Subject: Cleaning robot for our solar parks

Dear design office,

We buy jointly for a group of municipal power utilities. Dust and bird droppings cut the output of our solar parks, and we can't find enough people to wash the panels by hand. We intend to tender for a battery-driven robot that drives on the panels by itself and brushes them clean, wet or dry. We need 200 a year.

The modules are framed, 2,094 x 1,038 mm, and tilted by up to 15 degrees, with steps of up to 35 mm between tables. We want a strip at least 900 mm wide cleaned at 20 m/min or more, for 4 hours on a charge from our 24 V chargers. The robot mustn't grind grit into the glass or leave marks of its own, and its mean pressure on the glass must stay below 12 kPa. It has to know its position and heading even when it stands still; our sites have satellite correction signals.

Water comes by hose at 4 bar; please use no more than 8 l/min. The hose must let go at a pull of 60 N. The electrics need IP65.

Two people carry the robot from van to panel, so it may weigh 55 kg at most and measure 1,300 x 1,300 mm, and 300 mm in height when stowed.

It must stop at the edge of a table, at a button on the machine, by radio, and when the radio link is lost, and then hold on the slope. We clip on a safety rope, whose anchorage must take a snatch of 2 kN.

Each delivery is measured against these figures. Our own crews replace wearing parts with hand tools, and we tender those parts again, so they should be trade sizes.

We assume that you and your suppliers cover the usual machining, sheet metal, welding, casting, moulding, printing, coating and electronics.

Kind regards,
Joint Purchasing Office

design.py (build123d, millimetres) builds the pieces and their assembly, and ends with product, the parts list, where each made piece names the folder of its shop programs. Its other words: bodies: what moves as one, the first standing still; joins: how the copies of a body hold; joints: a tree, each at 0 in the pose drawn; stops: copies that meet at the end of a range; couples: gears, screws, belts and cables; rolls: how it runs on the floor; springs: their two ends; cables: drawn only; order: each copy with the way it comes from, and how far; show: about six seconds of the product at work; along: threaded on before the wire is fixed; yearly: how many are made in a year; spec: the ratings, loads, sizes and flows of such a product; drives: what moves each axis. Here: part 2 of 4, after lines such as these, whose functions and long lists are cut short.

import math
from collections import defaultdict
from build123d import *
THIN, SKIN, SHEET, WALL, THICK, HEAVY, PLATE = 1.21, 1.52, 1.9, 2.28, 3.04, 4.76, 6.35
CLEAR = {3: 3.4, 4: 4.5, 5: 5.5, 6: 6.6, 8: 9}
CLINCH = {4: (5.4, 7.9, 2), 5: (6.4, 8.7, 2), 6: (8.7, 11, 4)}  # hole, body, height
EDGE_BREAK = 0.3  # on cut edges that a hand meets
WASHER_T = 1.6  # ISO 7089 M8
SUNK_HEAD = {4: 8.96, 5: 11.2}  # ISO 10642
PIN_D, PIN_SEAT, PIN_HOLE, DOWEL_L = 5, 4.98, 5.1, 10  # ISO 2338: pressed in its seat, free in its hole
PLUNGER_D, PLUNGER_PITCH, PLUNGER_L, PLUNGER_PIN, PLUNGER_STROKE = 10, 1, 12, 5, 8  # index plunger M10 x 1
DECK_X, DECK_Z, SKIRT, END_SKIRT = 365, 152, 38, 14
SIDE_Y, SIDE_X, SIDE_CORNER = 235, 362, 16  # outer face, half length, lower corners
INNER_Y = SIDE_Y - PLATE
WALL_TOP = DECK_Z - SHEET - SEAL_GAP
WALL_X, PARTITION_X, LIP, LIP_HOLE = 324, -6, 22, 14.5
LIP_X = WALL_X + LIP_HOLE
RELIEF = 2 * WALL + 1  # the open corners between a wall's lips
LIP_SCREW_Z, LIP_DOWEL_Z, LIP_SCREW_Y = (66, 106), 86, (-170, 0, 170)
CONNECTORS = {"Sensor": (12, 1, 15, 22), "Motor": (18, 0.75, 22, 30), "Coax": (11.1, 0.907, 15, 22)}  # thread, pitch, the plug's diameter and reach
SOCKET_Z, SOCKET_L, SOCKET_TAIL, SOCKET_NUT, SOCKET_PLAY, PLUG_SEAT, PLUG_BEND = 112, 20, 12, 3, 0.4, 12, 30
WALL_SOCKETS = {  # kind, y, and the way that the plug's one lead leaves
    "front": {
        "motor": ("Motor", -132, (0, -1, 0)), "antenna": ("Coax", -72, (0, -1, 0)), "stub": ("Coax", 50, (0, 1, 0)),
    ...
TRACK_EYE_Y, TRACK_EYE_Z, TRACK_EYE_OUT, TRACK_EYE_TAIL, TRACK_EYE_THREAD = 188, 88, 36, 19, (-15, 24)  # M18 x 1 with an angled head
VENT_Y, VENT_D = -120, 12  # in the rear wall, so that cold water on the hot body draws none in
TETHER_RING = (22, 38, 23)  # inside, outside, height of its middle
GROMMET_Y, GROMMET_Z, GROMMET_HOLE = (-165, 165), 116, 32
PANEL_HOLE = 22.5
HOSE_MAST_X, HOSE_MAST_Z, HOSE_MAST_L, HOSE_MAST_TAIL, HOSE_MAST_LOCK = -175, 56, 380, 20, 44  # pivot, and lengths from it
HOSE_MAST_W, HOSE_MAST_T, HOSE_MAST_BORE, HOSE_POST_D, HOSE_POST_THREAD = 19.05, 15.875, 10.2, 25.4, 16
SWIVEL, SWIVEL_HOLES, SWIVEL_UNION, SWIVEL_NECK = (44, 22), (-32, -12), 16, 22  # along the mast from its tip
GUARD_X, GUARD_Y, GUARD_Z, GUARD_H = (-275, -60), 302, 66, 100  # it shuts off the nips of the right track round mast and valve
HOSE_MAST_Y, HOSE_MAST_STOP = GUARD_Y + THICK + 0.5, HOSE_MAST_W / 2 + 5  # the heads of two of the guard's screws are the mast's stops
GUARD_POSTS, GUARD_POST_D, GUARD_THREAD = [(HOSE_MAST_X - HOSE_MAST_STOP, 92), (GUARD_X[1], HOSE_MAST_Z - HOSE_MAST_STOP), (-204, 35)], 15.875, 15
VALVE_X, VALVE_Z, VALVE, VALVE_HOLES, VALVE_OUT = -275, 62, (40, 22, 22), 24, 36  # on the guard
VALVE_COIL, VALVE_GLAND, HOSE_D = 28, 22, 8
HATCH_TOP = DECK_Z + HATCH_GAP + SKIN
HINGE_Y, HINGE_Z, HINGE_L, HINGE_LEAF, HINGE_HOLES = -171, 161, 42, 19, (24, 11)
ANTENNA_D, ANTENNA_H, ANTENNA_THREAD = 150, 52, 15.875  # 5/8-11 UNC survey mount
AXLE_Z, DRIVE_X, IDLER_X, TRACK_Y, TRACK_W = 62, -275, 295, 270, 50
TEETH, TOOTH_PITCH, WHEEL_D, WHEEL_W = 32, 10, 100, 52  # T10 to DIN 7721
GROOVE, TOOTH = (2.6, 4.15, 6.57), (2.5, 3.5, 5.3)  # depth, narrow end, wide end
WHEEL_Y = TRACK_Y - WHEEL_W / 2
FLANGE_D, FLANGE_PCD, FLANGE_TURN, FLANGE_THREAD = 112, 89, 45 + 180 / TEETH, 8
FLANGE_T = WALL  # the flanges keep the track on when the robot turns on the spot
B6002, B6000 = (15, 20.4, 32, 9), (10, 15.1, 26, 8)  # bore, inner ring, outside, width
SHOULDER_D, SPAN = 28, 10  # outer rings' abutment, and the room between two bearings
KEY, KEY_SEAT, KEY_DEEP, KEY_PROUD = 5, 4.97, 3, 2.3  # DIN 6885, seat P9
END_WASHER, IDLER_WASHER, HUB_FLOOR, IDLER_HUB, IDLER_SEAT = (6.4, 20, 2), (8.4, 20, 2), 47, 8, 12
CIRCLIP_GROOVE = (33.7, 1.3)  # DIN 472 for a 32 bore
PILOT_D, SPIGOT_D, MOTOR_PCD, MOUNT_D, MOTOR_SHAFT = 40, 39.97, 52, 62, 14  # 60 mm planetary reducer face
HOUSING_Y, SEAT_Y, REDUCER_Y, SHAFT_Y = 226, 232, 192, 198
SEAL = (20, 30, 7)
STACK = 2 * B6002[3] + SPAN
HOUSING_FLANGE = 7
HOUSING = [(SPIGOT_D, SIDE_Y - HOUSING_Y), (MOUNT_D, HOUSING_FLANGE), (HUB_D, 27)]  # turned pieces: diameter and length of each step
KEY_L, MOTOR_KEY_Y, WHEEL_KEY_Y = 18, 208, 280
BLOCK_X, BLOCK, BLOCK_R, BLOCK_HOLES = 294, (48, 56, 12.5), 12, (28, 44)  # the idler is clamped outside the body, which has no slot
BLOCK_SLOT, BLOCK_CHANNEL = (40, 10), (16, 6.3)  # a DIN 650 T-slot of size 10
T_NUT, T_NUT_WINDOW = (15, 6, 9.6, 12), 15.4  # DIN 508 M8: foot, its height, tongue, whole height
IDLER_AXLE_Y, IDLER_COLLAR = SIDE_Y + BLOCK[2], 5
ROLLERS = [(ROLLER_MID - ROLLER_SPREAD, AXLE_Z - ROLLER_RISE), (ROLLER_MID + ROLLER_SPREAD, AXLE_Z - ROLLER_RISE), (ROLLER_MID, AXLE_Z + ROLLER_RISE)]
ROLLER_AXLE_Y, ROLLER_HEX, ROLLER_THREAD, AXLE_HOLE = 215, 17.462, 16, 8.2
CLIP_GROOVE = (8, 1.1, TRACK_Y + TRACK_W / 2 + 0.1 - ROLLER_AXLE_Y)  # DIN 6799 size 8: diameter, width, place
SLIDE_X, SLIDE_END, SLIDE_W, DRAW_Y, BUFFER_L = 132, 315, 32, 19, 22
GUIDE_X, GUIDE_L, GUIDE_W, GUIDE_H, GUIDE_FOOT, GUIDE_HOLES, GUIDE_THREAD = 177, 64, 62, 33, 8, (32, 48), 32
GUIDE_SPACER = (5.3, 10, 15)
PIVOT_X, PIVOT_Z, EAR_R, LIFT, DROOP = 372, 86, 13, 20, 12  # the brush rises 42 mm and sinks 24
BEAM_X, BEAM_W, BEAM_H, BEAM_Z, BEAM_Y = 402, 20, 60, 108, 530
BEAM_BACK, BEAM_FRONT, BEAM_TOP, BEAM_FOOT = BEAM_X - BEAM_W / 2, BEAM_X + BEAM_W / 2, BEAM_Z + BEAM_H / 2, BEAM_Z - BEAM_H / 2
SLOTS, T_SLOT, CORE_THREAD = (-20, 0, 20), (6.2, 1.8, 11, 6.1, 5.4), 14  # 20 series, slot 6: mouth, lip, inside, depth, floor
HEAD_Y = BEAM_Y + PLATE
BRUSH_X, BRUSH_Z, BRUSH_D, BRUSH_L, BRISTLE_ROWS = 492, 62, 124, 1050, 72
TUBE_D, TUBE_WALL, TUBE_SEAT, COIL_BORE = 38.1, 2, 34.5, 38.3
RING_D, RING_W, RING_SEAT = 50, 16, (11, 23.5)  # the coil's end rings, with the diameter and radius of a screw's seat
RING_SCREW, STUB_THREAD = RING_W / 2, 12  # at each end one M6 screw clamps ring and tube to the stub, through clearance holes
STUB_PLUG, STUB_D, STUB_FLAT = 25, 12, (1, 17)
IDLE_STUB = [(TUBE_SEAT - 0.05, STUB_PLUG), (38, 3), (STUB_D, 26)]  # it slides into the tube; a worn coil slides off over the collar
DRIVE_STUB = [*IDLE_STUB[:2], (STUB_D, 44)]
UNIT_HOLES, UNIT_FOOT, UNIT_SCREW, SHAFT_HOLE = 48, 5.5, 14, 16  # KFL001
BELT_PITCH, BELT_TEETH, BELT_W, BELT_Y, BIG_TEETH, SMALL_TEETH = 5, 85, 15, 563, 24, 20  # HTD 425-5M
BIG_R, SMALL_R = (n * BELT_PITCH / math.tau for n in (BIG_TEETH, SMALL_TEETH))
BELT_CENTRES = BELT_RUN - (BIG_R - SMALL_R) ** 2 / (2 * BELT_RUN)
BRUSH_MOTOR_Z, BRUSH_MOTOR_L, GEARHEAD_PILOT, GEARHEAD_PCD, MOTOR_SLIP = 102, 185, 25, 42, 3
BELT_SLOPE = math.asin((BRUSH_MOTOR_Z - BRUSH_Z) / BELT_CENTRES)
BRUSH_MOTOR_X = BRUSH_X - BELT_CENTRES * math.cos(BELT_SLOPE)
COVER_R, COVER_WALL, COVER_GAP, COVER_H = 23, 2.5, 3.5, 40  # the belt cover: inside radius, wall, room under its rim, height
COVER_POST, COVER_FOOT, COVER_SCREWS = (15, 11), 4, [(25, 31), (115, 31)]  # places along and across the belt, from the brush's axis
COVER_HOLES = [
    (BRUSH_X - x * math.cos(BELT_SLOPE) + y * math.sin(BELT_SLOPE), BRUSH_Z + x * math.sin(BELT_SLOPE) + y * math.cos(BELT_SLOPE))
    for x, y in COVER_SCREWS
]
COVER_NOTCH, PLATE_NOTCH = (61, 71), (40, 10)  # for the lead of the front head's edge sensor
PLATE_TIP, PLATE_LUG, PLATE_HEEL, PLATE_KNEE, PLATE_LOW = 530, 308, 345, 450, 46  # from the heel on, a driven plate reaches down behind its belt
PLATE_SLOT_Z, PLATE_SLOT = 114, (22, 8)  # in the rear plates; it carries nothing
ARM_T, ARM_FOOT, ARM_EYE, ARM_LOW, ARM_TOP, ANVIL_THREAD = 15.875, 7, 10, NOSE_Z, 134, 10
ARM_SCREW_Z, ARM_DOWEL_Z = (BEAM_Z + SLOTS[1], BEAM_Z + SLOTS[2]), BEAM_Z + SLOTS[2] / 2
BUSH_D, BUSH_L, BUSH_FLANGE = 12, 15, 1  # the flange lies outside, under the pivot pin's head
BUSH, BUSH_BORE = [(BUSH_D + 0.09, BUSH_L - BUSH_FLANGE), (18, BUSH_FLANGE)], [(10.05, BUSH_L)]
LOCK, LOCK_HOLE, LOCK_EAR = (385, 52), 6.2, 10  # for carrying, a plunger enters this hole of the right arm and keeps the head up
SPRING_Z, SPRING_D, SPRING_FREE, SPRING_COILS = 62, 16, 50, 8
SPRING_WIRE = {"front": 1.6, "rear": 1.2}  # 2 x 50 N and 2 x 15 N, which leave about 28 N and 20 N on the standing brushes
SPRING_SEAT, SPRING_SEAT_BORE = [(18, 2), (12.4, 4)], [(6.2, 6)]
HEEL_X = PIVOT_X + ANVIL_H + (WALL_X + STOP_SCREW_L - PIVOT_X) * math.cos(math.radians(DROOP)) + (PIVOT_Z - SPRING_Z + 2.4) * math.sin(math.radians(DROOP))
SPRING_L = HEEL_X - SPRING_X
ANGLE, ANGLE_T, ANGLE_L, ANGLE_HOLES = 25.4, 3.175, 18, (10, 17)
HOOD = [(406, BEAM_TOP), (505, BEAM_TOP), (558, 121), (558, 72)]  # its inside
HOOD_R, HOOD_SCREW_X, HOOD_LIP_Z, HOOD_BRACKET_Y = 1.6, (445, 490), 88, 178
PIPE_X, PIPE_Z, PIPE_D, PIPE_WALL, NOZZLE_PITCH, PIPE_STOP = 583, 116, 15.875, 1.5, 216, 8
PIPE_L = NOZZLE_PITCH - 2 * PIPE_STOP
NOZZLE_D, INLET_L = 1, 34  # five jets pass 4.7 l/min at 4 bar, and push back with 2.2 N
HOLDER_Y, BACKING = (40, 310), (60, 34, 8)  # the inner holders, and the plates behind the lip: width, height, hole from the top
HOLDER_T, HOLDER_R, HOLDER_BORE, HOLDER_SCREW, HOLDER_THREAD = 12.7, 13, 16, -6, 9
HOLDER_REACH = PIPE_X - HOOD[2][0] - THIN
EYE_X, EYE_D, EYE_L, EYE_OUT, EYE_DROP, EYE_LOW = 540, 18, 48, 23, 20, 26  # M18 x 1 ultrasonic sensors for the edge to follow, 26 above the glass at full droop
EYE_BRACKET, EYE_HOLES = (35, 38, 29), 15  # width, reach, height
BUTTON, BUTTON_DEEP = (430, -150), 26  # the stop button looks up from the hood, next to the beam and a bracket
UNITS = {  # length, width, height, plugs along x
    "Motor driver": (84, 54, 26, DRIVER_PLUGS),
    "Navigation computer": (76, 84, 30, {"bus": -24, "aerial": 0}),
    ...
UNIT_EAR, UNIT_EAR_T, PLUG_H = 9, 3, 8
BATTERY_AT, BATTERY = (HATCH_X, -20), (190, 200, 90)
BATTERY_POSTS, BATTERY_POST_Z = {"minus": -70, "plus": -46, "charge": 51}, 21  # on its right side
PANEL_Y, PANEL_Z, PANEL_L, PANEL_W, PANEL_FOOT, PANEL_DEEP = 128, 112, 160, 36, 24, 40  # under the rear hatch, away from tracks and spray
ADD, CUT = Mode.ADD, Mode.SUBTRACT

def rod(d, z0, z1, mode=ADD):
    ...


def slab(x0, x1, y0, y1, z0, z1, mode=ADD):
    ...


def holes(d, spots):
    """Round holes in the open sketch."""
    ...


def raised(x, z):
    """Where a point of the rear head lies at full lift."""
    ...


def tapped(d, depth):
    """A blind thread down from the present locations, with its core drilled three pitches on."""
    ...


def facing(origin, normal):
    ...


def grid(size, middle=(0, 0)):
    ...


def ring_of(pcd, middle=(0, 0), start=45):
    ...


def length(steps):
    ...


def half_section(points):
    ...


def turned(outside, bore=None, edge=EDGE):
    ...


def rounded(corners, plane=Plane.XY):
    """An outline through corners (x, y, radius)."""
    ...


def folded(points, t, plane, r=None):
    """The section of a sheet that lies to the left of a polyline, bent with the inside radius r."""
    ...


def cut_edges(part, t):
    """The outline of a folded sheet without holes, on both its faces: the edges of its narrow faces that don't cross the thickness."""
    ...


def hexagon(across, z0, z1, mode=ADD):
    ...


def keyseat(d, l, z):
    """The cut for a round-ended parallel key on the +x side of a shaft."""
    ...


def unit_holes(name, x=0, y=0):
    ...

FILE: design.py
def make_head_plate(driven, hooded):
    """x and y are the head's x and z; the outer face is z = 0 on the driven side and z = PLATE on the idle side."""
    back = PLATE_LUG if driven else BEAM_BACK
    nose = [(HOOD[2][0], PLATE_LOW, 16), (*HOOD[2], HOOD_R), (*HOOD[1], HOOD_R)] if hooded else [(PLATE_TIP, PLATE_LOW, 16), (PLATE_TIP, BEAM_TOP, 3)]
    outer = lambda x, z: facing((x, z, 0 if driven else PLATE), (0, 0, -1 if driven else 1))
    corner = BEAM_BACK - ANGLE_HOLES[1] if driven else BEAM_FRONT + ANGLE_HOLES[1]
    with BuildPart() as plate:
        with BuildSketch():
            knee = PLATE_HEEL if driven else PLATE_KNEE
            add(rounded([(back, BEAM_TOP, 3), (back, BEAM_FOOT, 3), (knee, BEAM_FOOT, 8), (PLATE_KNEE + 6, PLATE_LOW, 12), *nose]))
            with Locations((BRUSH_X, BRUSH_Z - SHAFT_HOLE)):  # open below: the roller drops out with its bearings
                SlotCenterToCenter(2 * SHAFT_HOLE, SHAFT_HOLE, rotation=90, mode=CUT)
            holes(6, [(BRUSH_X + s * UNIT_HOLES / 2, BRUSH_Z) for s in (-1, 1)])
            if hooded:
                holes(5, [(EYE_X + s * EYE_HOLES / 2, BEAM_Z) for s in (-1, 1)])
            else:
                with Locations((BRUSH_X, PLATE_SLOT_Z)):
                    SlotOverall(*PLATE_SLOT, mode=CUT)
            if driven:
                holes(5, COVER_HOLES)
                if hooded:  # open below, so that the edge sensor's lead slips in
                    with Locations((BEAM_FRONT + 12, 60)):
                        SlotOverall(*PLATE_NOTCH, rotation=90, mode=CUT)
                with Locations((BRUSH_MOTOR_X, BRUSH_MOTOR_Z)):
                    SlotCenterToCenter(MOTOR_SLIP, GEARHEAD_PILOT + 0.4, mode=CUT)
                    with Locations(*ring_of(GEARHEAD_PCD)):
                        SlotCenterToCenter(MOTOR_SLIP, CLEAR[5], mode=CUT)
        extrude(amount=PLATE)
        with Locations(*[outer(BEAM_X, BEAM_Z + z) for z in SLOTS], outer(corner, BEAM_Z + SLOTS[2])):
            CounterSinkHole(CLEAR[5] / 2, SUNK_HEAD[5] / 2, counter_sink_angle=90)
        if hooded:
            with Locations(*[facing((x, BEAM_TOP, PLATE / 2), (0, 1, 0)) for x in HOOD_SCREW_X], facing((HOOD[2][0], HOOD_LIP_Z, PLATE / 2), (1, 0, 0))):
                tapped(3, 8)
    return plate.part


def make_front_drive_plate():
    return make_head_plate(driven=True, hooded=True)


def make_front_idle_plate():
    return make_head_plate(driven=False, hooded=True)


def make_rear_drive_plate():
    return make_head_plate(driven=True, hooded=False)


def make_rear_idle_plate():
    return make_head_plate(driven=False, hooded=False)


def arm_outline():
    """About the pivot: the foot on the beam, the eye, and the heel that takes spring and lock."""
    face, back, heel = BEAM_BACK - PIVOT_X, BEAM_BACK - PIVOT_X - ARM_FOOT, HEEL_X - PIVOT_X
    top, low = ARM_TOP - PIVOT_Z, ARM_LOW - PIVOT_Z
    return rounded([
        (face, low, 5), (face, top, 1), (back, top, 1), (back, ARM_EYE, 2.5), (-ARM_EYE, ARM_EYE, 9), (-ARM_EYE, -ARM_EYE, 6),
        (heel, -ARM_EYE, 2.5), (heel, low, 1),
    ])


def make_head_arm():
    on_foot = lambda z: facing((BEAM_BACK - PIVOT_X, z - PIVOT_Z, 0), (1, 0, 0))
    with BuildPart() as arm:
        extrude(arm_outline(), ARM_T / 2, both=True)
        Hole(8 / 2)
        with Locations(*map(on_foot, ARM_SCREW_Z)):
            Hole(CLEAR[5] / 2, ARM_FOOT)
        with Locations(on_foot(ARM_DOWEL_Z)):
            Hole(PIN_SEAT / 2, ARM_FOOT)
        with Locations(facing((HEEL_X - PIVOT_X, SPRING_Z - PIVOT_Z, 0), (-1, 0, 0))):
            tapped(6, ANVIL_THREAD)
        with Locations((LOCK[0] - PIVOT_X, LOCK[1] - PIVOT_Z)):
            Hole(LOCK_HOLE / 2)
    return arm.part


def make_belt_cover():
    """The brush pulley's axis is at the origin, the motor's on +x, and the drive plate's face is z = 0."""
    ear = (-UNIT_HOLES / 2 * math.cos(BELT_SLOPE), UNIT_HOLES / 2 * math.sin(BELT_SLOPE))
    with BuildPart() as cover:
        for r, z0, z1, mode in ((COVER_R + COVER_WALL, COVER_GAP, COVER_H, ADD), (COVER_R, 0, COVER_H - COVER_WALL, CUT)):
            with BuildSketch(Plane.XY.offset(z0)):
                with Locations((BELT_CENTRES / 2, 0)):
                    SlotCenterToCenter(BELT_CENTRES, 2 * r)
            extrude(amount=z1 - z0, mode=mode)
        with Locations(*COVER_SCREWS):
            rod(COVER_POST[0], 0, COVER_H)
            rod(COVER_POST[1], COVER_FOOT, COVER_H, CUT)
            rod(CLEAR[5], 0, COVER_H, CUT)
        with Locations(ear):  # room for the bearing's ear and its screw
            rod(24, 0, UNIT_FOOT + 1, CUT)
            rod(12, 0, UNIT_FOOT + 7, CUT)
        slab(*COVER_NOTCH, COVER_R - 3, COVER_R + COVER_WALL + 3, 0, 8, CUT)
    return cover.part


def make_pivot_bush():
    with BuildPart() as bush:
        revolve(turned(BUSH, BUSH_BORE, 0.2), Axis.Z)
    return bush.part


def make_spring_seat():
    with BuildPart() as seat:
        revolve(turned(SPRING_SEAT, SPRING_SEAT_BORE), Axis.Z)
    return seat.part


def make_spring(end):
    with BuildPart() as spring:
        rod(SPRING_D, 0, SPRING_L)
        rod(SPRING_D - 2 * SPRING_WIRE[end], 0, SPRING_L, CUT)
    return spring.part


def make_front_spring():
    return make_spring("front")


def make_rear_spring():
    return make_spring("rear")


def make_corner_bracket():
    """The leg along x lies on the beam; the leg along y takes a clinch nut."""
    with BuildPart() as bracket:
        slab(0, ANGLE, 0, ANGLE_T, -ANGLE_L / 2, ANGLE_L / 2)
        slab(0, ANGLE_T, 0, ANGLE, -ANGLE_L / 2, ANGLE_L / 2)
        with Locations(facing((ANGLE_HOLES[0], 0, 0), (0, -1, 0))):
            Hole(CLEAR[5] / 2)
        with Locations(facing((0, ANGLE_HOLES[1], 0), (-1, 0, 0))):
            Hole(CLINCH[5][0] / 2)
    return bracket.part


def make_brush_tube():
    with BuildPart() as tube:
        rod(TUBE_D, -BRUSH_L / 2, BRUSH_L / 2)
        Hole(TUBE_D / 2 - TUBE_WALL)
        with Locations(*[facing((0, 0, s * BRUSH_L / 2), (0, 0, s)) for s in (-1, 1)]):
            Hole(TUBE_SEAT / 2, STUB_PLUG + 1)
        with Locations(*[facing((0, 0, s * (BRUSH_L / 2 - RING_SCREW)), (s, 0, 0)) for s in (-1, 1)]):
            rod(CLEAR[6], 0, TUBE_D, CUT)
    return tube.part


def make_stub(steps, flat=False):
    with BuildPart() as stub:
        revolve(turned(steps), Axis.Z)
        with Locations(facing((steps[0][0] / 2, 0, STUB_PLUG - RING_SCREW), (1, 0, 0))):
            tapped(6, STUB_THREAD)
        if flat:
            slab(-STUB_D, STUB_D, STUB_D / 2 - STUB_FLAT[0], STUB_D, length(steps) - STUB_FLAT[1], length(steps), CUT)
    return stub.part


def make_drive_stub():
    return make_stub(DRIVE_STUB, flat=True)


def make_idle_stub():
    return make_stub(IDLE_STUB)


def make_hood(brushed=True):
    edge, lip = BEAM_Y + PLATE / 2, HOOD[2][0]
    with BuildPart() as hood:
        extrude(folded(HOOD, THIN, Plane.XZ, HOOD_R), HEAD_Y + 1.5, both=True)
        fillet(hood.edges().filter_by(Axis.X).group_by(Axis.Z)[0], 6)
        if brushed:
            chamfer(cut_edges(hood.part, THIN), EDGE_BREAK)
        for s in (-1, 1):
            with Locations(*[(x, s * edge, BEAM_TOP) for x in HOOD_SCREW_X], facing((lip, s * edge, HOOD_LIP_Z), (1, 0, 0))):
                Hole(CLEAR[3] / 2, THIN)
            with Locations((BEAM_FRONT + ANGLE_HOLES[1], s * HOOD_BRACKET_Y, BEAM_TOP)):
                Hole(CLEAR[5] / 2, THIN)
            with Locations(*[facing((lip, s * y, PIPE_Z + HOLDER_SCREW), (1, 0, 0)) for y in HOLDER_Y]):
                Hole(CLEAR[4] / 2, THIN)
        with Locations((*BUTTON, BEAM_TOP)):
            Hole(PANEL_HOLE / 2, THIN)
    return hood.part


def make_spray_pipe():
    with BuildPart() as pipe:
        rod(PIPE_D, -PIPE_L / 2, PIPE_L / 2)
        Hole(PIPE_D / 2 - PIPE_WALL)
    return pipe.part


def make_pipe_holder():
    with BuildPart() as holder:
        with BuildSketch():
            add(rounded([(-HOLDER_REACH, -HOLDER_R, 1), (HOLDER_R, -HOLDER_R, 12), (HOLDER_R, HOLDER_R, 12), (-HOLDER_R, HOLDER_R, 10), (-HOLDER_REACH, 2, 1)]))
            holes(HOLDER_BORE, [(0, 0)])
        extrude(amount=HOLDER_T)
        with Locations(facing((-HOLDER_REACH, HOLDER_SCREW, HOLDER_T / 2), (-1, 0, 0))):
            tapped(4, HOLDER_THREAD)
        with Locations(facing((0, -HOLDER_R, HOLDER_T / 2), (0, -1, 0))):
            Hole(2, HOLDER_R)
    return holder.part


def make_holder_backing():
    wide, high, hole = BACKING
    with BuildPart() as backing:
        with BuildSketch():
            with Locations((0, hole - high / 2)):
                RectangleRounded(wide, high, 4)
            holes(CLEAR[4], [(0, 0)])
        extrude(amount=THICK)
    return backing.part


def make_sensor_bracket():
    """Screwed to a face at x = 0, its two holes at z = 0."""
    wide, reach, high = EYE_BRACKET
    with BuildPart() as bracket:
        extrude(folded([(0, high - EYE_DROP), (0, -EYE_DROP), (reach, -EYE_DROP)], THICK, Plane.XZ), wide / 2, both=True)
        with Locations((EYE_OUT, 0)):
            Hole(EYE_D / 2 + 0.3)
        with Locations(*[facing((0, s * EYE_HOLES / 2, 0), (1, 0, 0)) for s in (-1, 1)]):
            Hole(CLEAR[5] / 2)
    return bracket.part


# ================================================================ standard parts
KEY_SIZE = {3: 2, 4: 2.5, 5: 3, 6: 4, 8: 5}


def shank(d, l):
    tip = min(0.12 * d, 0.6)
    return [(0, -l), (d / 2 - tip, -l), (d / 2, -l + tip)]


def make_cap_screw(d, l):
    r = {3: 5.5, 4: 7, 5: 8.5, 6: 10, 8: 13}[d] / 2
    with BuildPart() as screw:
        revolve(half_section([*shank(d, l), (d / 2, 0), (r, 0), (r, 0.9 * d), (0.9 * r, d), (0, d)]), Axis.Z)
        hexagon({3: 2.5, 4: 3, 5: 4, 6: 5, 8: 6}[d], 0.45 * d, d, CUT)
    return screw.part


def make_button_screw(d, l):
    r, h = {3: 5.7, 4: 7.6, 5: 9.5, 6: 10.5, 8: 14}[d] / 2, 0.55 * d
    with BuildPart() as screw:
        with BuildSketch(Plane.XZ):
            with BuildLine():
                Polyline((0.45 * r, h), (0, h), *shank(d, l), (d / 2, 0), (r, 0), (r, 0.15 * h))
                RadiusArc((r, 0.15 * h), (0.45 * r, h), -1.15 * r)
            make_face()
        revolve(axis=Axis.Z)
        hexagon(KEY_SIZE[d], 0.4 * h, h, CUT)
    return screw.part


def make_flat_screw(d, l):
    with BuildPart() as screw:
        revolve(half_section([*shank(d, l), (d / 2, -0.62 * d), (1.12 * d, 0), (0, 0)]), Axis.Z)
        hexagon(KEY_SIZE[d], -0.44 * d, 0, CUT)
    return screw.part


def make_set_screw(d, l):
    with BuildPart() as screw:
        revolve(half_section([*shank(d, l), (d / 2, 0), (0, 0)]), Axis.Z)
        hexagon(d / 2, -d / 2, 0, CUT)
    return screw.part


def make_hex_bolt(d, l, across, head):
    with BuildPart() as bolt:
        revolve(half_section([*shank(d, l), (d / 2, 0), (0, 0)]), Axis.Z)
        hexagon(across, 0, head)
    return bolt.part


def make_shoulder_screw(d, l, thread, thread_l, head, head_h):
    """ISO 7379, its shoulder's end at z = 0."""
    with BuildPart() as screw:
        shoulder = [(thread / 2, 0), (d / 2 - 0.01, 0), (d / 2 - 0.01, l)]
        revolve(half_section([*shank(thread, thread_l), *shoulder, (head / 2, l), (head / 2, l + head_h), (0, l + head_h)]), Axis.Z)
        hexagon(d / 2, l + 0.4 * head_h, l + head_h, CUT)
    return screw.part


def make_nut(d, across, h, collar=0):
    with BuildPart() as nut:
        hexagon(across, 0, h)
        if collar:
            rod(0.94 * across, h, h + collar)
        Hole(d / 2)
    return nut.part


def make_ring(bore, d, h):
    with BuildPart() as ring:
        rod(d, 0, h)
        Hole(bore / 2)
    return ring.part


def make_pin(d, l):
    with BuildPart() as pin:
        revolve(turned([(d, l)]), Axis.Z)
    return pin.part


def make_clinch_nut(d):
    hole, body, h = CLINCH[d]
    with BuildPart() as nut:
        rod(body, 0, h)
        rod(hole, -0.9, 0)
        Hole(d / 2)
    return nut.part


def make_bearing_ring(size, outer):
    bore, middle, d, w = size
    with BuildPart() as ring:
        revolve(turned([(d if outer else middle, w)], [(middle + 0.2 if outer else bore, w)], 0.3), Axis.Z)
    return ring.part


def make_e_clip():
    with BuildPart() as clip:
        rod(16, 0, 1)
        Hole(CLIP_GROOVE[0] / 2)
        slab(0, 8, -3.3, 3.3, 0, 1, CUT)
    return clip.part


def make_circlip():
    """DIN 472, as it lies in its groove: the back is 3.2 wide and the lugs 5.4."""
    r, back, lug = CIRCLIP_GROOVE[0] / 2, 3.2, 5.4
    with BuildPart() as clip:
        with BuildSketch():
            Circle(r)
            holes(2 * (r - back) + 1, [(0.5, 0)])
            with PolarLocations(r - lug / 2 - 0.2, 2, start_angle=-25, angular_range=50, endpoint=True):
                Circle(lug / 2 - 0.2)
                Circle(1.25, mode=CUT)
            with Locations((r, 0)):
                Rectangle(r, 7.6, mode=CUT)
        extrude(amount=1.2)
    return clip.part


def make_plunger():
    """Its shoulder seats on z = 0."""
    with BuildPart() as body:
        rod(PLUNGER_D, -PLUNGER_L, 8)
        hexagon(12, 0, 5)
        Hole(PLUNGER_PIN / 2 + 0.025)
        rod(7.1, -8, -4 + PLUNGER_STROKE, CUT)
    return body.part


def make_plunger_pin():
    """Engaged."""
    with BuildPart() as pin:
        revolve(turned([(PLUNGER_PIN, PLUNGER_L + PLUNGER_STROKE + 8), (12, 8), (21, 9)]).moved(Pos(0, 0, -PLUNGER_L - PLUNGER_STROKE)), Axis.Z)
        rod(7, -8, -4)
    return pin.part


def make_tether_eye():
    inside, outside, middle = TETHER_RING
    with BuildPart() as eye:
        revolve(half_section([*shank(8, 13), (4, 0), (12.5, 0), (12.5, 5), (8, 9), (0, 9)]), Axis.Z)
        with Locations(facing((0, 0, middle), (0, 1, 0))):
            Torus((inside + outside) / 4, (outside - inside) / 4)
    return eye.part


def make_key(l):
    with BuildPart() as key:
        with BuildSketch(Plane.YZ):
            SlotOverall(l, KEY, rotation=90)
        extrude(amount=KEY)
    return key.part


def make_shaft_seal():
    bore, d, w = SEAL
    with BuildPart() as seal:
        lip = [(bore / 2 + 0.6, w), (bore / 2 - 0.2, 2), (bore / 2 + 1.2, 1), (bore / 2 + 2, w - 1.5)]
        revolve(half_section([(d / 2 + 0.1, 0), (d / 2 + 0.1, w), *lip, (d / 2 - 1.5, w - 1.5), (d / 2 - 1.5, 0)]), Axis.Z)
    return seal.part


def make_slot_nut():
    """Along x in a slot whose face is z = 0."""
    mouth_w, lip = T_SLOT[:2]
    half = [(mouth_w / 2 - 0.15, -0.5), (mouth_w / 2 - 0.15, -lip), (5, -lip), (5, -3.5), (3.3, -5.2)]
    with BuildPart() as nut:
        with BuildSketch(Plane.YZ):
            Polygon(*half, *[(-y, z) for y, z in half[::-1]], align=None)
        extrude(amount=5, both=True)
        Hole(2.5)
    return nut.part


def make_t_nut():
    foot, foot_h, tongue, h = T_NUT
    with BuildPart() as nut:
        slab(-foot / 2, foot / 2, -foot / 2, foot / 2, 0, foot_h)
        slab(-foot / 2, foot / 2, -tongue / 2, tongue / 2, foot_h, h)
        Hole(8 / 2)
    return nut.part


def make_wall_socket(kind):
    """It goes in from inside: its flange seals on z = 0."""
    d = CONNECTORS[kind][0]
    with BuildPart() as socket:
        rod(d, -SOCKET_TAIL, SOCKET_L)
        rod(d + 6, -SOCKET_NUT, 0)
        rod(d - 3, PLUG_SEAT, SOCKET_L, CUT)
    return socket.part


def make_socket_nut(kind):
    d = CONNECTORS[kind][0]
    return make_nut(d, round(d) + 3, SOCKET_NUT)


def make_angled_plug(kind):
    """It stands as on its socket, and its lead leaves along x."""
    d, _, body, reach = CONNECTORS[kind]
    with BuildPart() as plug:
        rod(body, PLUG_SEAT, PLUG_BEND + body / 2 - 1)
        with Locations(facing((0, 0, PLUG_BEND), (1, 0, 0))):
            rod(body - 4, 0, reach)
        rod(d, PLUG_SEAT, SOCKET_L, CUT)
    return plug.part


def make_vent():
    with BuildPart() as vent:
        rod(VENT_D, -10, 0)
        hexagon(17, 0, 4)
        rod(16, 4, 8)
        rod(6, -10, 2, CUT)
    return vent.part


def make_corner_seal():
    with BuildPart() as seal:
        slab(0, 10, -RELIEF / 2, RELIEF / 2, -RELIEF / 2, RELIEF / 2)
    return seal.part


def make_grommet():
    r = GROMMET_HOLE / 2
    with BuildPart() as grommet:
        revolve(half_section([(r - 3, -2), (r + 3, -2), (r + 3, 0), (r, 0), (r, WALL), (r + 3, WALL), (r + 3, WALL + 2), (r - 3, WALL + 2)]), Axis.Z)
    return grommet.part


# ================================================================ bought units
def make_track():
    span, r, (high, narrow, wide) = IDLER_X - DRIVE_X, WHEEL_D / 2, TOOTH
    half = [Location((span / 2 - x, r), 90) for x in range(0, span, TOOTH_PITCH)]
    half += [Pos(-span / 2, 0) * Rot(0, 0, 90 + k * 360 / TEETH) * Pos(r, 0) for k in range(TEETH // 2)]
    tooth = [(0, -wide / 2), (-high, -narrow / 2), (-high, narrow / 2), (0, wide / 2)]
    inside = [(at * Pos(*corner)).position for at in half for corner in tooth]
    with BuildPart() as track:
        with BuildSketch():
            SlotCenterToCenter(span, 2 * AXLE_Z)
            Polygon(*inside, *[-p for p in inside], align=None, mode=CUT)
        extrude(amount=TRACK_W / 2, both=True)
    return track.part


def make_track_reducer():
    with BuildPart() as case:
        revolve(turned([(60, 62)], [(12.1, 6), (48, 36), (17.1, 20)]).moved(Pos(0, 0, -62)), Axis.Z)
        rod(SPIGOT_D, 0, 3)
        rod(17.1, -1, 3, CUT)
        with Locations(*ring_of(MOTOR_PCD)):
            rod(5, -12, 0, CUT)
    return case.part


def make_track_reducer_output():
    with BuildPart() as output:
        rod(MOTOR_SHAFT - 0.02, 3, 35)
        rod(17, -20.1, 3)
        rod(46, -28, -20.1)
        with PolarLocations(15, 3):
            rod(17, -40, -28)
        keyseat(MOTOR_SHAFT, KEY_L, MOTOR_KEY_Y - REDUCER_Y)
    return output.part


def can(d, z0, z1, room, outlet, shut=False):
    """A housing on the motor's axis, with its cable outlet toward +x."""
    rod(d, z0, z1)
    with Locations(facing((0, 0, (z0 + z1) / 2), (1, 0, 0))):
        rod(outlet, 0, d / 2 + 6)
    rod(room, z0 + 5, z1 - 5, CUT)
    rod(8.1, z0 + 5 * shut, z1, CUT)


MOTOR_CANS = {"motor": (57, -126, -62), "brake": (54, -156, -126), "encoder": (44, -174, -156)}  # diameter, from, to


def make_track_stator():
    with BuildPart() as stator:
        can(*MOTOR_CANS["motor"], 32, 12)
    return stator.part


def make_track_brake():
    with BuildPart() as brake:
        can(*MOTOR_CANS["brake"], 8.1, 8)
        rod(45, -135, -131, CUT)
    return brake.part


def make_track_encoder():
    with BuildPart() as encoder:
        can(*MOTOR_CANS["encoder"], 34, 8, shut=True)
    return encoder.part


def make_track_rotor():
    with BuildPart() as rotor:
        rod(8, -167, -62)
        rod(12, -61.9, -29)  # sun pinion
        rod(8, -63, -61)
        rod(31, -120.9, -67.1)  # magnets
        rod(44, -134.7, -131.3)  # brake disc
        rod(30, -165, -164)  # code disc
    return rotor.part


def make_brush_motor():
    with BuildPart() as motor:
        revolve(turned([(52, 14), (60, BRUSH_MOTOR_L - 80), (56, 16), (52, 50)], edge=1.5).moved(Pos(0, 0, -BRUSH_MOTOR_L)), Axis.Z)
        rod(GEARHEAD_PILOT, 0, 3)
        rod(12, -BRUSH_MOTOR_L - 8, -BRUSH_MOTOR_L)
        with Locations(facing((0, 0, -72), (-2, -1, 0))):  # grease plug of the gearbox
            rod(14, 0, 34)
            rod(10, 34, 38)
        rod(STUB_D + 0.1, -30, 3, CUT)
        rod(36.2, -30, -19.9, CUT)
        with Locations(*ring_of(GEARHEAD_PCD)):
            rod(5, -10, 0, CUT)
    return motor.part


def make_brush_motor_output():
    tip = BRUSH_L / 2 - STUB_PLUG + length(DRIVE_STUB) - BEAM_Y
    with BuildPart() as output:
        rod(STUB_D, -20, tip)
        rod(36, -29.9, -20)
        slab(-STUB_D, STUB_D, STUB_D / 2 - STUB_FLAT[0], STUB_D, tip - STUB_FLAT[1], tip, CUT)
    return output.part


def make_pulley(teeth):
    r, half = teeth * BELT_PITCH / math.tau - 0.57, BELT_W / 2 + 0.5
    with BuildPart() as pulley:
        with BuildSketch():
            Circle(r)
            with PolarLocations(r - 0.55, teeth):
                Circle(1.65, mode=CUT)
        extrude(amount=half, both=True)
        for s in (-1, 1):
            rod(2 * r + 5.5, s * half, s * (half + 1))
        Hole(STUB_D / 2 + 0.01)
        with Locations(facing((0, 0, 0), (0, 1, 0))):
            rod(5, 0, r, CUT)
    return pulley.part


def make_brush_belt():
    """The brush pulley's axis is at the origin, the motor's on +x."""
    lean = math.asin((BIG_R - SMALL_R) / BELT_CENTRES)
    wrap, run, sunk = BIG_R * (math.pi / 2 + lean), BELT_CENTRES * math.cos(lean), 1.14
    at = lambda x, r, a: Vector(x + r * math.cos(a), r * math.sin(a))
    normal = math.pi / 2 - lean

    def tooth(s):
        if s < wrap:
            return at(0, BIG_R - sunk, math.pi - s / BIG_R)
        if s < wrap + run:
            return at(0, BIG_R - sunk, normal) + at(0, s - wrap, -lean)
        return at(BELT_CENTRES, SMALL_R - sunk, normal - (s - wrap - run) / SMALL_R)

    upper = [tooth(k * BELT_PITCH) for k in range(BELT_TEETH // 2 + 1)]
    with BuildPart() as belt:
        with BuildSketch():
            for grow, mode in ((1.17, ADD), (-0.57, CUT)):
                big, small = BIG_R + grow, SMALL_R + grow
                with BuildLine():
                    ThreePointArc(at(0, big, normal), (-big, 0), at(0, big, -normal))
                    ThreePointArc(at(BELT_CENTRES, small, normal), (BELT_CENTRES + small, 0), at(BELT_CENTRES, small, -normal))
                    for s in (-1, 1):
                        Line(at(0, big, s * normal), at(BELT_CENTRES, small, s * normal))
                make_face(mode=mode)
            with Locations(*upper, *[(p.X, -p.Y) for p in upper[1:]]):
                Circle(1.49)
        extrude(amount=BELT_W / 2, both=True)
    return belt.part


def make_flange_bearing():
    half, ear, boss = UNIT_HOLES / 2, 7.5, 17.5
    lean = math.asin((boss - ear) / half)
    corner = lambda i, j: [(i * boss * math.sin(lean), j * boss * math.cos(lean)), (i * (half + ear * math.sin(lean)), j * ear * math.cos(lean))]
    with BuildPart() as housing:
        with BuildSketch():
            Polygon(*corner(1, 1), *corner(1, -1)[::-1], *corner(-1, -1), *corner(-1, 1)[::-1], align=None)
            with Locations((-half, 0), (half, 0)):
                Circle(ear)
                Circle(3.5, mode=CUT)
        extrude(amount=UNIT_FOOT)
        rod(2 * boss + 1, 0, 11.5)
        chamfer(housing.edges().group_by(Axis.Z)[-1], 2)
        Hole(9.55)
    return housing.part


def make_flange_bearing_insert():
    with BuildPart() as insert:
        rod(19, 0.5, 17)
        Hole(STUB_D / 2 + 0.005)
        with Locations(facing((0, 0, UNIT_SCREW), (0, 1, 0))):
            rod(4, 0, 10, CUT)
    return insert.part


def make_bristle_coil():  # its tufts stand as rows that flare toward their tips
    root, r, gap = TUBE_D / 2 + 4, BRUSH_D / 2, RING_SEAT[0] / 2 + 0.5
    row = [(root, -0.4), (r - 5, -0.7), (r - 0.05, -2.3), (r - 0.05, 2.3), (r - 5, 0.7), (root, 0.4)]
    with BuildPart() as coil:
        with BuildSketch():
            Polygon(*[Vector(corner).rotate(Axis.Z, 360 * k / BRISTLE_ROWS) for k in range(BRISTLE_ROWS) for corner in row], align=None)
            Circle(COIL_BORE / 2, mode=CUT)
        extrude(amount=BRUSH_L / 2, both=True)
        for s in (-1, 1):  # the last tufts splay over the end ring, and part for its screw
            rod(RING_D, s * (BRUSH_L / 2 - RING_W), s * BRUSH_L / 2, CUT)
            slab(0, s * r, -gap, gap, s * (BRUSH_L / 2 - RING_SCREW - gap), s * BRUSH_L / 2, CUT)
    return coil.part


def make_brush_ring():
    with BuildPart() as ring:
        revolve(turned([(RING_D, RING_W)], [(COIL_BORE, RING_W)]), Axis.Z)
        with Locations(facing((0, 0, RING_W - RING_SCREW), (1, 0, 0))):
            rod(CLEAR[6], 0, RING_D, CUT)
            rod(*RING_SEAT, RING_D, CUT)
    return ring.part


def make_spray_fitting(end=None):
    """A compression tee along z, its nozzle toward -y. At an end of the bar, +z has a "plug" or takes the "hose"."""
    sockets = (-1,) if end else (-1, 1)
    with BuildPart() as fitting:
        rod(21, -12, 12)
        for s in sockets:
            hexagon(24, *sorted((s * 12, s * 22)))
            rod(20, s * 22, s * 25)
        if end:
            hexagon(15, 12, 17)
        if end == "plug":
            hexagon(6, 13, 17, CUT)
        if end == "hose":
            rod(14, 17, INLET_L)
            rod(HOSE_D - 2, 0, INLET_L, CUT)
        with Locations(facing((0, 0, 0), (0, -1, 0))):
            rod(13, 0, 18)
            rod(9, 18, 26)
            rod(5, 0, 23, CUT)
            rod(NOZZLE_D, 0, 26, CUT)
        for s in sockets:
            rod(PIPE_D - 0.08, s * PIPE_STOP, s * 25, CUT)  # the nut closes the ferrule on the pipe, so that the nozzle keeps its aim
            rod(12, -3 * s, s * PIPE_STOP, CUT)
    return fitting.part

def make_water_valve():
    """Its foot lies on y = 0 and its coil stands along y; the water runs toward -x."""
    l, w, h = VALVE
    with BuildPart() as valve:
        slab(-l / 2, l / 2, 0, w, -h / 2, h / 2)
        slab(-VALVE_COIL / 2, VALVE_COIL / 2, w, w + VALVE_COIL, -VALVE_COIL / 2, VALVE_COIL / 2)
        with Locations(facing((0, w + VALVE_COIL / 2, 0), (-1, 0, 0))):
            rod(10, 0, VALVE_GLAND)
        with Locations(facing((0, w / 2 + 2, 0), (1, 0, 0))):
            rod(14, -VALVE_OUT, VALVE_OUT)
            rod(HOSE_D - 2, -VALVE_OUT, VALVE_OUT, CUT)
        with Locations(*[facing((s * VALVE_HOLES / 2, 0, 0), (0, -1, 0)) for s in (-1, 1)]):
            rod(4, -8, 0, CUT)
    return valve.part


def make_hose_swivel():
    """About its axis z, which leaves the mast's tip at z = 0; the mast lies on its +x side."""
    l, w = SWIVEL
    with BuildPart() as swivel:
        slab(-w / 2, w / 2, -w / 2, w / 2, -l, 0)
        rod(14, -l - SWIVEL_UNION, -l)
        rod(HOSE_D - 2, -l - SWIVEL_UNION, 0, CUT)
        rod(12.05, -8, 0, CUT)
        rod(15.1, -8.1, -3.9, CUT)
        with Locations(*[facing((w / 2, 0, z), (1, 0, 0)) for z in SWIVEL_HOLES]):
            rod(4, -7, 0, CUT)
    return swivel.part


def make_hose_swivel_elbow():
    """The supply hose plugs on along x."""
    with BuildPart() as elbow:
        rod(15, -8, -4)
        rod(12, -4, 1)
        rod(20, 1, SWIVEL_NECK + 10)
        with Locations(facing((0, 0, SWIVEL_NECK), (1, 0, 0))):
            rod(16, 0, 20)
            rod(12, 20, 42)
            rod(HOSE_D - 2, 0, 42, CUT)
        rod(HOSE_D - 2, -8, SWIVEL_NECK + 4, CUT)
    return elbow.part


def make_track_sensor():
    """Along z through a wall whose inner face is z = 0; it looks along x."""
    with BuildPart() as sensor:
        rod(12, -TRACK_EYE_TAIL, TRACK_EYE_THREAD[0])
        rod(EYE_D, *TRACK_EYE_THREAD)
        rod(EYE_D - 2, TRACK_EYE_THREAD[1], TRACK_EYE_OUT + 8)
        with Locations(facing((0, 0, TRACK_EYE_OUT), (1, 0, 0))):
            rod(16, 5, 9, CUT)
            rod(12, 0, 5)
    return sensor.part


def make_edge_sensor():
    with BuildPart() as sensor:
        rod(16, 0, 4)
        rod(EYE_D, 4, EYE_L - 8)
        rod(12, EYE_L - 8, EYE_L)
    return sensor.part


def make_antenna():
    r, rim = ANTENNA_D / 2, 32
    with BuildPart() as antenna:
        with BuildSketch(Plane.XZ):
            with BuildLine():
                Polyline((0, ANTENNA_H), (0, 0), (20, 0), (22, 16), (r - 6, rim - 5), (r, rim - 3), (r, rim))
                EllipticalCenterArc((0, rim), r, ANTENNA_H - rim, start_angle=0, arc_size=90)
            make_face()
        revolve(axis=Axis.Z)
        with Locations(facing((0, 0, 9), (-1, 0, 0))):
            rod(11, 15, 40)  # TNC socket
        rod(ANTENNA_THREAD, 0, 20, CUT)
    return antenna.part


def make_aerial(base, base_h, d, h):
    with BuildPart() as aerial:
        revolve(half_section([(0, -8), (3, -8), (3, 0), (base / 2, 0), (base / 2, base_h / 2), (d / 2 + 1, base_h), (d / 2, h - 1.5), (d / 4, h), (0, h)]), Axis.Z)
    return aerial.part


def make_hinge_leaf(side):
    """About its pin, along x: side -1 is the deck's leaf with the outer knuckles, 1 the hatch's."""
    half, knuckle, r = HINGE_L / 2, 9, 4.5
    foot = (DECK_Z if side < 0 else HATCH_TOP) - HINGE_Z
    with BuildPart() as leaf:
        slab(-half, half, 0, side * HINGE_LEAF, foot, 0)
        fillet(leaf.edges().filter_by(Axis.Z).group_by(Axis.Y)[-(side > 0)], 4)
        with Locations(facing((0, 0, 0), (1, 0, 0))):
            rod(2 * r, -half, half)
            for z0, z1 in ([(-knuckle - 0.2, knuckle + 0.2)] if side < 0 else [(-half, -knuckle), (knuckle, half)]):
                rod(2 * r + 0.6, z0, z1, CUT)
            rod(3 if side < 0 else 3.1, -half, half, ADD if side < 0 else CUT)
        if side < 0:
            slab(-half, half, -r + 1, 0, foot, -r - 0.01, CUT)
        with Locations(*[(s * HINGE_HOLES[0] / 2, side * HINGE_HOLES[1], 0) for s in (-1, 1)]):
            CounterSinkHole(CLEAR[4] / 2, SUNK_HEAD[4] / 2, counter_sink_angle=90)
    return leaf.part


def make_latch_base():
    top = HATCH_TOP - DECK_Z
    with BuildPart() as base:
        rod(24, 0, top - 0.1)
        rod(8, 0, top + 6)
        rod(12, top + 6, top + 8)
        rod(6, -8, 0)
        rod(4, top - 1, top + 8, CUT)
    return base.part


def make_latch_bar():
    with BuildPart() as bar:
        with BuildSketch():
            with Locations((0, -9)):
                RectangleRounded(26, 52, 8)
        extrude(amount=10)
        chamfer(bar.edges().group_by(Axis.Z)[-1], 2.5)
        underside = bar.faces().sort_by(Axis.Z)[0]
        chamfer(underside.edges(), 6, 2, reference=underside)  # the ramp that draws the hatch down
        Hole(4.05)
        rod(12.4, 5.95, 10, CUT)
    return bar.part


def make_panel_unit(cap, cap_h, lever=False, potted=False):
    with BuildPart() as unit:
        rod(22, -16, 0)
        rod(20, -BUTTON_DEEP if potted else -PANEL_DEEP, -16)
        rod(29, 0, 6)
        rod(20, 6, 14)
        rod(cap, 14, 14 + cap_h)
        fillet(unit.edges().group_by(Axis.Z)[-1], cap_h / 2)
        if lever:
            slab(-3, 3, -12, 12, 14, 32)
    return unit.part


def make_unit(name):
    l, w, h, plugs = UNITS[name]
    with BuildPart() as unit:
        Box(l, w, h, align=(Align.CENTER, Align.CENTER, Align.MIN))
        chamfer(unit.edges().group_by(Axis.Z)[-1], 1.5)
        slab(-l / 2 - UNIT_EAR, l / 2 + UNIT_EAR, -w / 4, w / 4, 0, UNIT_EAR_T)
        for x in plugs.values():
            slab(x - 5, x + 5, -8, 8, h, h + PLUG_H)
        with Locations(*unit_holes(name)):
            Hole(CLEAR[3] / 2)
    return unit.part


def make_battery():
    with BuildPart() as battery:
        Box(*BATTERY, align=(Align.CENTER, Align.CENTER, Align.MIN))
        fillet(battery.edges().filter_by(Axis.Z), 8)
        with Locations(*[facing((x, BATTERY[1] / 2, BATTERY_POST_Z), (0, 1, 0)) for x in BATTERY_POSTS.values()]):
            rod(14, 0, 4)
    return battery.part


# ================================================================ where the copies stand, in the order of assembly
PLACES, BODIES, JOINS, ORDER = defaultdict(list), defaultdict(list, frame=[]), [], []
JOINTS, COUPLES, DRIVES, STOPS, SPRINGS, WHEELS = [], [], [], [], [], []
UP, DOWN, FLIP, UPRIGHT = (0, 0, 1), (0, 0, -1), Rot(180, 0, 0), Rot(90, 0, 0)


def xyz(v):
    return [round(c, 3) + 0.0 for c in Vector(v)]


def point(at, *spot):
    return xyz((at * Pos(*spot or (0, 0, 0))).position)


def way(at, *direction):
    return xyz((at * Pos(*direction or UP)).position - at.position)


def lift(z):
    return Pos(0, 0, z)


def outward(s, x, y, z):
    """On the left (s = -1) or right side, y from the middle, with its z pointing outward."""
    return Pos(x, s * y, z) * Rot(-90 * s, 0, 0)


def place(piece, at, body):
    PLACES[piece].append(at)
    BODIES[body].append(name := f"{piece}-{len(PLACES[piece])}")
    return name


def hinge(name, on, at, axis, **more):
    JOINTS.append({"name": name, "type": "hinge", "on": on, "moves": name, "at": point(at), "axis": xyz(axis), **more})


class Bench:
    """A group that is put together aside, on one body unless a step names another."""

    def __init__(self, name, body="frame", steps=None):
        self.name, self.body, self.steps = name, body, steps or []

    def on(self, body):
        """The same group, for steps on another body."""
        return Bench(self.name, body, self.steps)

    def step(self, names, come, travel=40, **more):
        self.steps.append({"put": names, **({"from": xyz(come), "travel": travel} if come else {}), **more} if self.steps else {"put": names})

    def put(self, piece, *places, come=None, travel=40, body=None, join=None, **more):
        """Copies that come along their own z, or from come; join is (copy, kind)."""
        names = [place(piece, at, body or self.body) for at in places]
        ways = defaultdict(list)
        for name, at in zip(names, places):
            ways[None if "in_place" in more or "path" in more else tuple(come or way(at))].append(name)
        for direction, some in ways.items():
            self.step(some, direction, travel, **more)
        JOINS.extend([name, *join] for name in names if join)
        return names if len(names) > 1 else names[0]

    def unit(self, parts, come, travel=40):
        """The parts (piece, place, body) of one bought unit."""
        self.step(names := [place(*part) for part in parts], come, travel)
        return names

    def bearing(self, size, at, inner, outer, come, travel=40):
        return self.unit([(f"Bearing {size} inner ring", at, inner), (f"Bearing {size} outer ring", at, outer)], come, travel)

    def fit(self, group, come, travel):
        ORDER.append({"group": group.name, "steps": group.steps})
        self.step(["@" + group.name], come, travel)


def press(*pairs):
    JOINS.extend([a, b, "press"] for a, b in pairs)


def plunger(bench, name, on, at, engaged, **more):
    """Its joint runs from where it stands to the other end of its stroke."""
    pair = bench.unit([("Index plunger", at, on), ("Index plunger pin", at if engaged else at * lift(PLUNGER_STROKE), name)], way(at))
    slide = {"name": name, "type": "slide", "on": on, "moves": name, "at": point(at), "axis": way(at, *(UP if engaged else DOWN))}
    JOINTS.append({**slide, "range": [0, PLUNGER_STROKE], "holds_by": pair, **more})
    return pair[1]


def flange_on(bench, wheel, outer, body):
    face = wheel * lift(WHEEL_W if outer else -FLANGE_T)
    bench.put("Wheel flange", face, come=way(wheel, 0, 0, 1 if outer else -1), body=body)
    bench.put("Button screw M3x8", *[face * Pos(x, y) * (lift(FLANGE_T) if outer else FLIP) for x, y in ring_of(FLANGE_PCD, start=FLANGE_TURN)], body=body)


def track_drive(side, s, hand):
    """Bearing cartridge and gearmotor. The circlip goes into the open bore, and the shaft is pressed in after it, against the seal's sleeve.

    The set screw's key hole looks up, toward the front hatch.
    """
    track, rotor, out, back = f"{hand} track", f"{hand} rotor", (0, s, 0), (0, -s, 0)
    at = lambda y: outward(s, DRIVE_X, y, AXLE_Z) * Rot(0, 0, 90 * s)
    shaft = Bench(f"{hand} cartridge", track)
    housing = shaft.put("Bearing housing", at(HOUSING_Y), body="frame")
    second = shaft.bearing(6002, at(SEAT_Y + B6002[3] + SPAN), track, "frame", back, 50)
    shaft.put("Spacer ring", at(SEAT_Y + B6002[3]), come=back, body="frame")
    shaft.put("Shaft sleeve", at(SEAT_Y + B6002[3]), come=back)
    first = shaft.bearing(6002, at(SEAT_Y), track, "frame", back)
    shaft.put("Circlip 32", at(SEAT_Y - 1.2), come=back, body="frame", join=(housing, "snap"))
    shaft.put("Shaft sleeve", at(SEAT_Y + STACK))
    axle = shaft.put("Drive shaft", at(SHAFT_Y), come=back, travel=80)
    shaft.put("Shaft seal", at(HOUSING_Y + length(HOUSING) - SEAL[2]), body="frame", join=(housing, "press"))
    shaft.put("Key 5x18", at(WHEEL_KEY_Y) * Pos(B6002[0] / 2 - KEY_DEEP, 0), come=way(at(0), 1, 0, 0), join=(axle, "press"))
    press((first[0], axle), (second[0], axle))
    side.fit(shaft, out, 50)
    side.put("Motor spacer", at(REDUCER_Y), come=back, travel=50)

    motor, cans = Bench(f"{hand} gearmotor"), at(REDUCER_Y) * Rot(0, 0, 180)
    _, output, stator, armature, *_ = motor.unit([
        ("Track reducer", at(REDUCER_Y), "frame"), ("Track reducer output", at(REDUCER_Y), track),
        ("Track stator", cans, "frame"), ("Track rotor", cans, rotor), ("Track brake", cans, "frame"), ("Track encoder", cans, "frame"),
    ], back)
    motor.put("Key 5x18", at(MOTOR_KEY_Y) * Pos(MOTOR_SHAFT / 2 - KEY_DEEP, 0), come=way(at(0), 1, 0, 0), body=track, join=(output, "press"))
    side.fit(motor, back, 50)
    side.put("Cap screw M5x60", *[at(SIDE_Y + HOUSING_FLANGE) * Pos(x, y) for x, y in ring_of(MOTOR_PCD)], travel=70)
    side.put("Set screw M5x5", at(MOTOR_KEY_Y) * facing((-MOTOR_SHAFT / 2 - 4.99, 0, 0), (-1, 0, 0)), body=track)
    hinge(track, "frame", at(TRACK_Y), (0, -1, 0))
    hinge(rotor, "frame", at(REDUCER_Y - 94), (0, -1, 0))
    COUPLES.append({"follows": rotor, "drive": track, "ratio": 36, "between": [armature, output], "unit": True})
    DRIVES.append({"joint": track, "by": [stator, armature], "rated": 10, "peak": 20, "speed": 500, "brake": True})  # 0.32 N m x 36 x 0.9


def drive_wheel(bench, s, hand):
    hub, at = Bench(f"{hand} drive wheel", f"{hand} track"), outward(s, DRIVE_X, WHEEL_Y, AXLE_Z) * Rot(0, 0, 90 * s)
    wheel = hub.put("Drive wheel", at)
    flange_on(hub, at, False, hub.body)
    bench.fit(hub, (0, s, 0), 60)
    bench.put("End washer", at * lift(HUB_FLOOR), body=hub.body)
    bench.put("Button screw M6x16", at * lift(HUB_FLOOR + END_WASHER[2]), body=hub.body)
    WHEELS.append([hub.body, wheel])
    return wheel


def tensioner(side, s):
    """The draw screw pulls the slide, and this carries the idler's T-nut along its block."""
    face = outward(s, 0, SIDE_Y, AXLE_Z)
    side.put("Tension slide", face)
    side.put("T-nut M8", face * Pos(IDLER_X, 0, BLOCK_CHANNEL[1] - T_NUT[1]))
    side.put("Idler block", face * Pos(BLOCK_X, 0))
    side.put("Button screw M5x20", *[face * Pos(x, y, BLOCK[2]) for x, y in grid(BLOCK_HOLES, (BLOCK_X, 0))])
    side.put("Tension guide", face * Pos(GUIDE_X, 0))
    feet = [face * Pos(x, y, GUIDE_FOOT) for x, y in grid(GUIDE_HOLES, (GUIDE_X, 0))]
    side.put("Guide spacer", *feet)
    side.put("Cap screw M5x30", *[at * lift(GUIDE_SPACER[2]) for at in feet])
    draw = face * facing((SLIDE_X, 0, DRAW_Y), (-1, 0, 0))
    side.put("Tension buffer", draw)
    side.put("Wide washer M8", draw * lift(BUFFER_L))
    side.put("Hexagon bolt M8x60", draw * lift(BUFFER_L + 2), travel=70)


def idler_wheel(bench, s, hand):
    """One screw through the hollow axle locks it, from the middle of the wheel."""
    idler, out, back, at = f"{hand} idler", (0, s, 0), (0, -s, 0), lambda y: outward(s, IDLER_X, y, AXLE_Z)
    hub, seat = Bench(f"{hand} idler wheel", idler), WHEEL_Y + IDLER_SEAT
    wheel = hub.put("Idler wheel", at(WHEEL_Y))
    first = hub.bearing(6002, at(seat + B6002[3] + SPAN), "frame", idler, back, 50)
    hub.put("Spacer ring", at(seat + B6002[3]), come=back)
    hub.put("Shaft sleeve", at(seat + B6002[3]), come=back, body="frame")
    second = hub.bearing(6002, at(seat), "frame", idler, back)
    hub.put("Circlip 32", at(seat - 1.2), come=back, join=(wheel, "snap"))
    hub.put("Idler axle", at(IDLER_AXLE_Y), come=back, travel=50, body="frame")
    flange_on(hub, at(WHEEL_Y), False, idler)
    press((first[1], wheel), (second[1], wheel))
    bench.fit(hub, out, 60)
    bench.put("Idler washer", at(seat + STACK))
    bench.put("Cap screw M8x50", at(seat + STACK + IDLER_WASHER[2]), travel=70)
    hinge(idler, "frame", at(TRACK_Y), (0, -1, 0))
    return wheel


def track_roller(side, s, name, x, z):
    at, out, back, edge = lambda y: outward(s, x, y, z), (0, s, 0), (0, -s, 0), TRACK_Y - TRACK_W / 2
    axle = side.put("Roller axle", at(ROLLER_AXLE_Y))
    side.put("Washer M8", at(INNER_Y) * FLIP)
    side.put("Lock nut M8", at(INNER_Y - WASHER_T) * FLIP)
    drum = Bench(name, name)
    roller = drum.put("Roller", at(edge))
    for y, come in ((edge, back), (edge + TRACK_W - B6000[3], out)):
        _, outer = drum.bearing(6000, at(y), "frame", name, come)
        press((outer, roller))
    side.fit(drum, out, 70)
    side.put("E-clip", at(ROLLER_AXLE_Y + CLIP_GROOVE[2] + 0.05), come=(-1, 0, 0), travel=20, join=(axle, "snap"))
    hinge(name, "frame", at(TRACK_Y), (0, -1, 0))
    return roller


def wall_socket(end, name):
    """Its kind and its place: z points out of the body, and x along the plug's lead."""
    s, (kind, y, outlet) = -1 if end == "front" else 1, WALL_SOCKETS[end][name]
    return kind, Location(Plane((s * WALL_X, y, SOCKET_Z), x_dir=outlet, z_dir=(s, 0, 0)))


def track_eye(end, side):
    s = -1 if end == "front" else 1
    return Location(Plane((s * WALL_X, side * TRACK_EYE_Y, TRACK_EYE_Z), x_dir=DOWN, z_dir=(s, 0, 0)))


def side_frame(s, hand):
    """The side plate with all that it carries but the wheels, which would cover its screws."""
    side, ends = Bench(f"{hand} side"), (-1, 1)
    plate = side.put(f"{hand.title()} side plate", Pos(0, SIDE_Y if s > 0 else -INNER_Y) * UPRIGHT)
    side.put("Dowel pin", *[outward(s, i * LIP_X, SIDE_Y, LIP_DOWEL_Z) * FLIP for i in ends], join=(plate, "press"))
    side.put("Pivot bush", *[outward(s, i * PIVOT_X, SIDE_Y + BUSH_FLANGE - BUSH_L, PIVOT_Z) for i in ends], join=(plate, "press"))
    track_drive(side, s, hand)
    tensioner(side, s)
    rollers = {f"{hand} roller {k}": track_roller(side, s, f"{hand} roller {k}", x, z) for k, (x, z) in enumerate(ROLLERS, 1)}
    if s > 0:
        lock_x, lock_z = raised(*LOCK)
        for end, i in zip(("front", "rear"), ends):
            plunger(side, f"{end} head lock", "frame", outward(s, i * lock_x, SIDE_Y, lock_z), engaged=False, after={f"{end} head": LIFT})
        side.put("Hose mast post", outward(s, HOSE_MAST_X, SIDE_Y, HOSE_MAST_Z), travel=70)
        side.put("Button screw M8x20", outward(s, HOSE_MAST_X, INNER_Y, HOSE_MAST_Z) * FLIP)
        side.put("Guard post", *[outward(s, x, SIDE_Y, z) for x, z in GUARD_POSTS], travel=70)
        side.put("Button screw M6x16", *[outward(s, x, INNER_Y, z) * FLIP for x, z in GUARD_POSTS])
    return side, plate, rollers


def running_gear(bench, s, hand, rollers):
    wheel, runners = drive_wheel(bench, s, hand), {f"{hand} idler": idler_wheel(bench, s, hand), **rollers}
    belt = bench.put("Track", outward(s, (DRIVE_X + IDLER_X) / 2, TRACK_Y, AXLE_Z), travel=90)
    flange_on(bench, outward(s, DRIVE_X, WHEEL_Y, AXLE_Z), True, f"{hand} track")
    flange_on(bench, outward(s, IDLER_X, WHEEL_Y, AXLE_Z), True, f"{hand} idler")
    COUPLES.extend({"follows": joint, "drive": f"{hand} track", "between": [copy, wheel], "belt": belt} for joint, copy in runners.items())


def track_guard(bench):
    """It carries the water valve, so that the supply hose pulls on the body and not on the floating head."""
    cover, face = Bench("guard"), GUARD_Y + THICK
    guard = cover.put("Track guard", Pos(0, face) * UPRIGHT)
    cover.put("Water valve", Pos(VALVE_X, face, VALVE_Z), come=(0, 1, 0))
    cover.put("Button screw M4x8", *[outward(1, VALVE_X + s * VALVE_HOLES / 2, GUARD_Y, VALVE_Z) * FLIP for s in (-1, 1)])
    bench.fit(cover, (0, 1, 0), 60)
    return guard, bench.put("Cap screw M6x12", *[outward(1, x, face, z) for x, z in GUARD_POSTS])


def swivel_place():
    return Location(Plane((HOSE_MAST_X + HOSE_MAST_L, HOSE_MAST_Y + HOSE_MAST_T / 2, HOSE_MAST_Z + (HOSE_MAST_W + SWIVEL[1]) / 2), x_dir=DOWN, z_dir=(1, 0, 0)))


def hose_mast(bench, guard, stops):
    """The plunger locks it in the guard, folded or upright. The hose pulls off at 60 N, which bends the mast with 65 MPa."""
    mast, root, tip = Bench("hose mast", "hose mast"), Pos(HOSE_MAST_X, HOSE_MAST_Y, HOSE_MAST_Z), swivel_place()
    bar, free = mast.put("Hose mast", root), {"hose mast lock": PLUNGER_STROKE}
    mast.unit([("Hose swivel", tip, mast.body), ("Hose swivel elbow", tip, "hose swivel")], UP)
    mast.put("Cap screw M4x25", *[root * Pos(HOSE_MAST_L + x, HOSE_MAST_T / 2, -HOSE_MAST_W / 2) * FLIP for x in SWIVEL_HOLES])
    hinge(mast.body, "frame", root, (0, -1, 0), range=[0, 90], after=free)
    joint = JOINTS[-1]
    joint["holds_by"] = [plunger(mast, "hose mast lock", mast.body, root * facing((HOSE_MAST_LOCK, HOSE_MAST_T, 0), (0, 1, 0)), engaged=True), guard]
    hinge("hose swivel", mast.body, tip, way(tip), after={**free, mast.body: 90}, holds_by="load")
    bench.fit(mast, (0, 1, 0), 40)
    bench.put("Pivot pin", outward(1, HOSE_MAST_X, HOSE_MAST_Y, HOSE_MAST_Z))
    STOPS.extend({"joint": mast.body, "at": angle, "between": [bar, screw]} for angle, screw in zip((90, 0), stops))


def across(x):
    return Location(Plane((x, 0, 0), x_dir=(0, 1, 0), z_dir=(1, 0, 0)))


def cross_wall(piece, at, foot, deck_ys):
    bench = Bench(piece.lower())
    wall = bench.put(piece, at)
    bench.put("Clinch nut M4", *[at * facing((y, foot + WALL, LIP_HOLE), (0, 1, 0)) for y in LIP_SCREW_Y], travel=10, join=(wall, "press"))
    bench.put("Clinch nut M5", *[at * facing((s * (INNER_Y - WALL), z, LIP_HOLE), (-s, 0, 0)) for s in (-1, 1) for z in LIP_SCREW_Z], travel=10, join=(wall, "press"))
    bench.put("Standoff M4x5", *[at * facing((y, WALL_TOP - WALL, LIP_HOLE), (0, 1, 0)) for y in deck_ys], come=DOWN, travel=10, join=(wall, "press"))
    return bench, wall
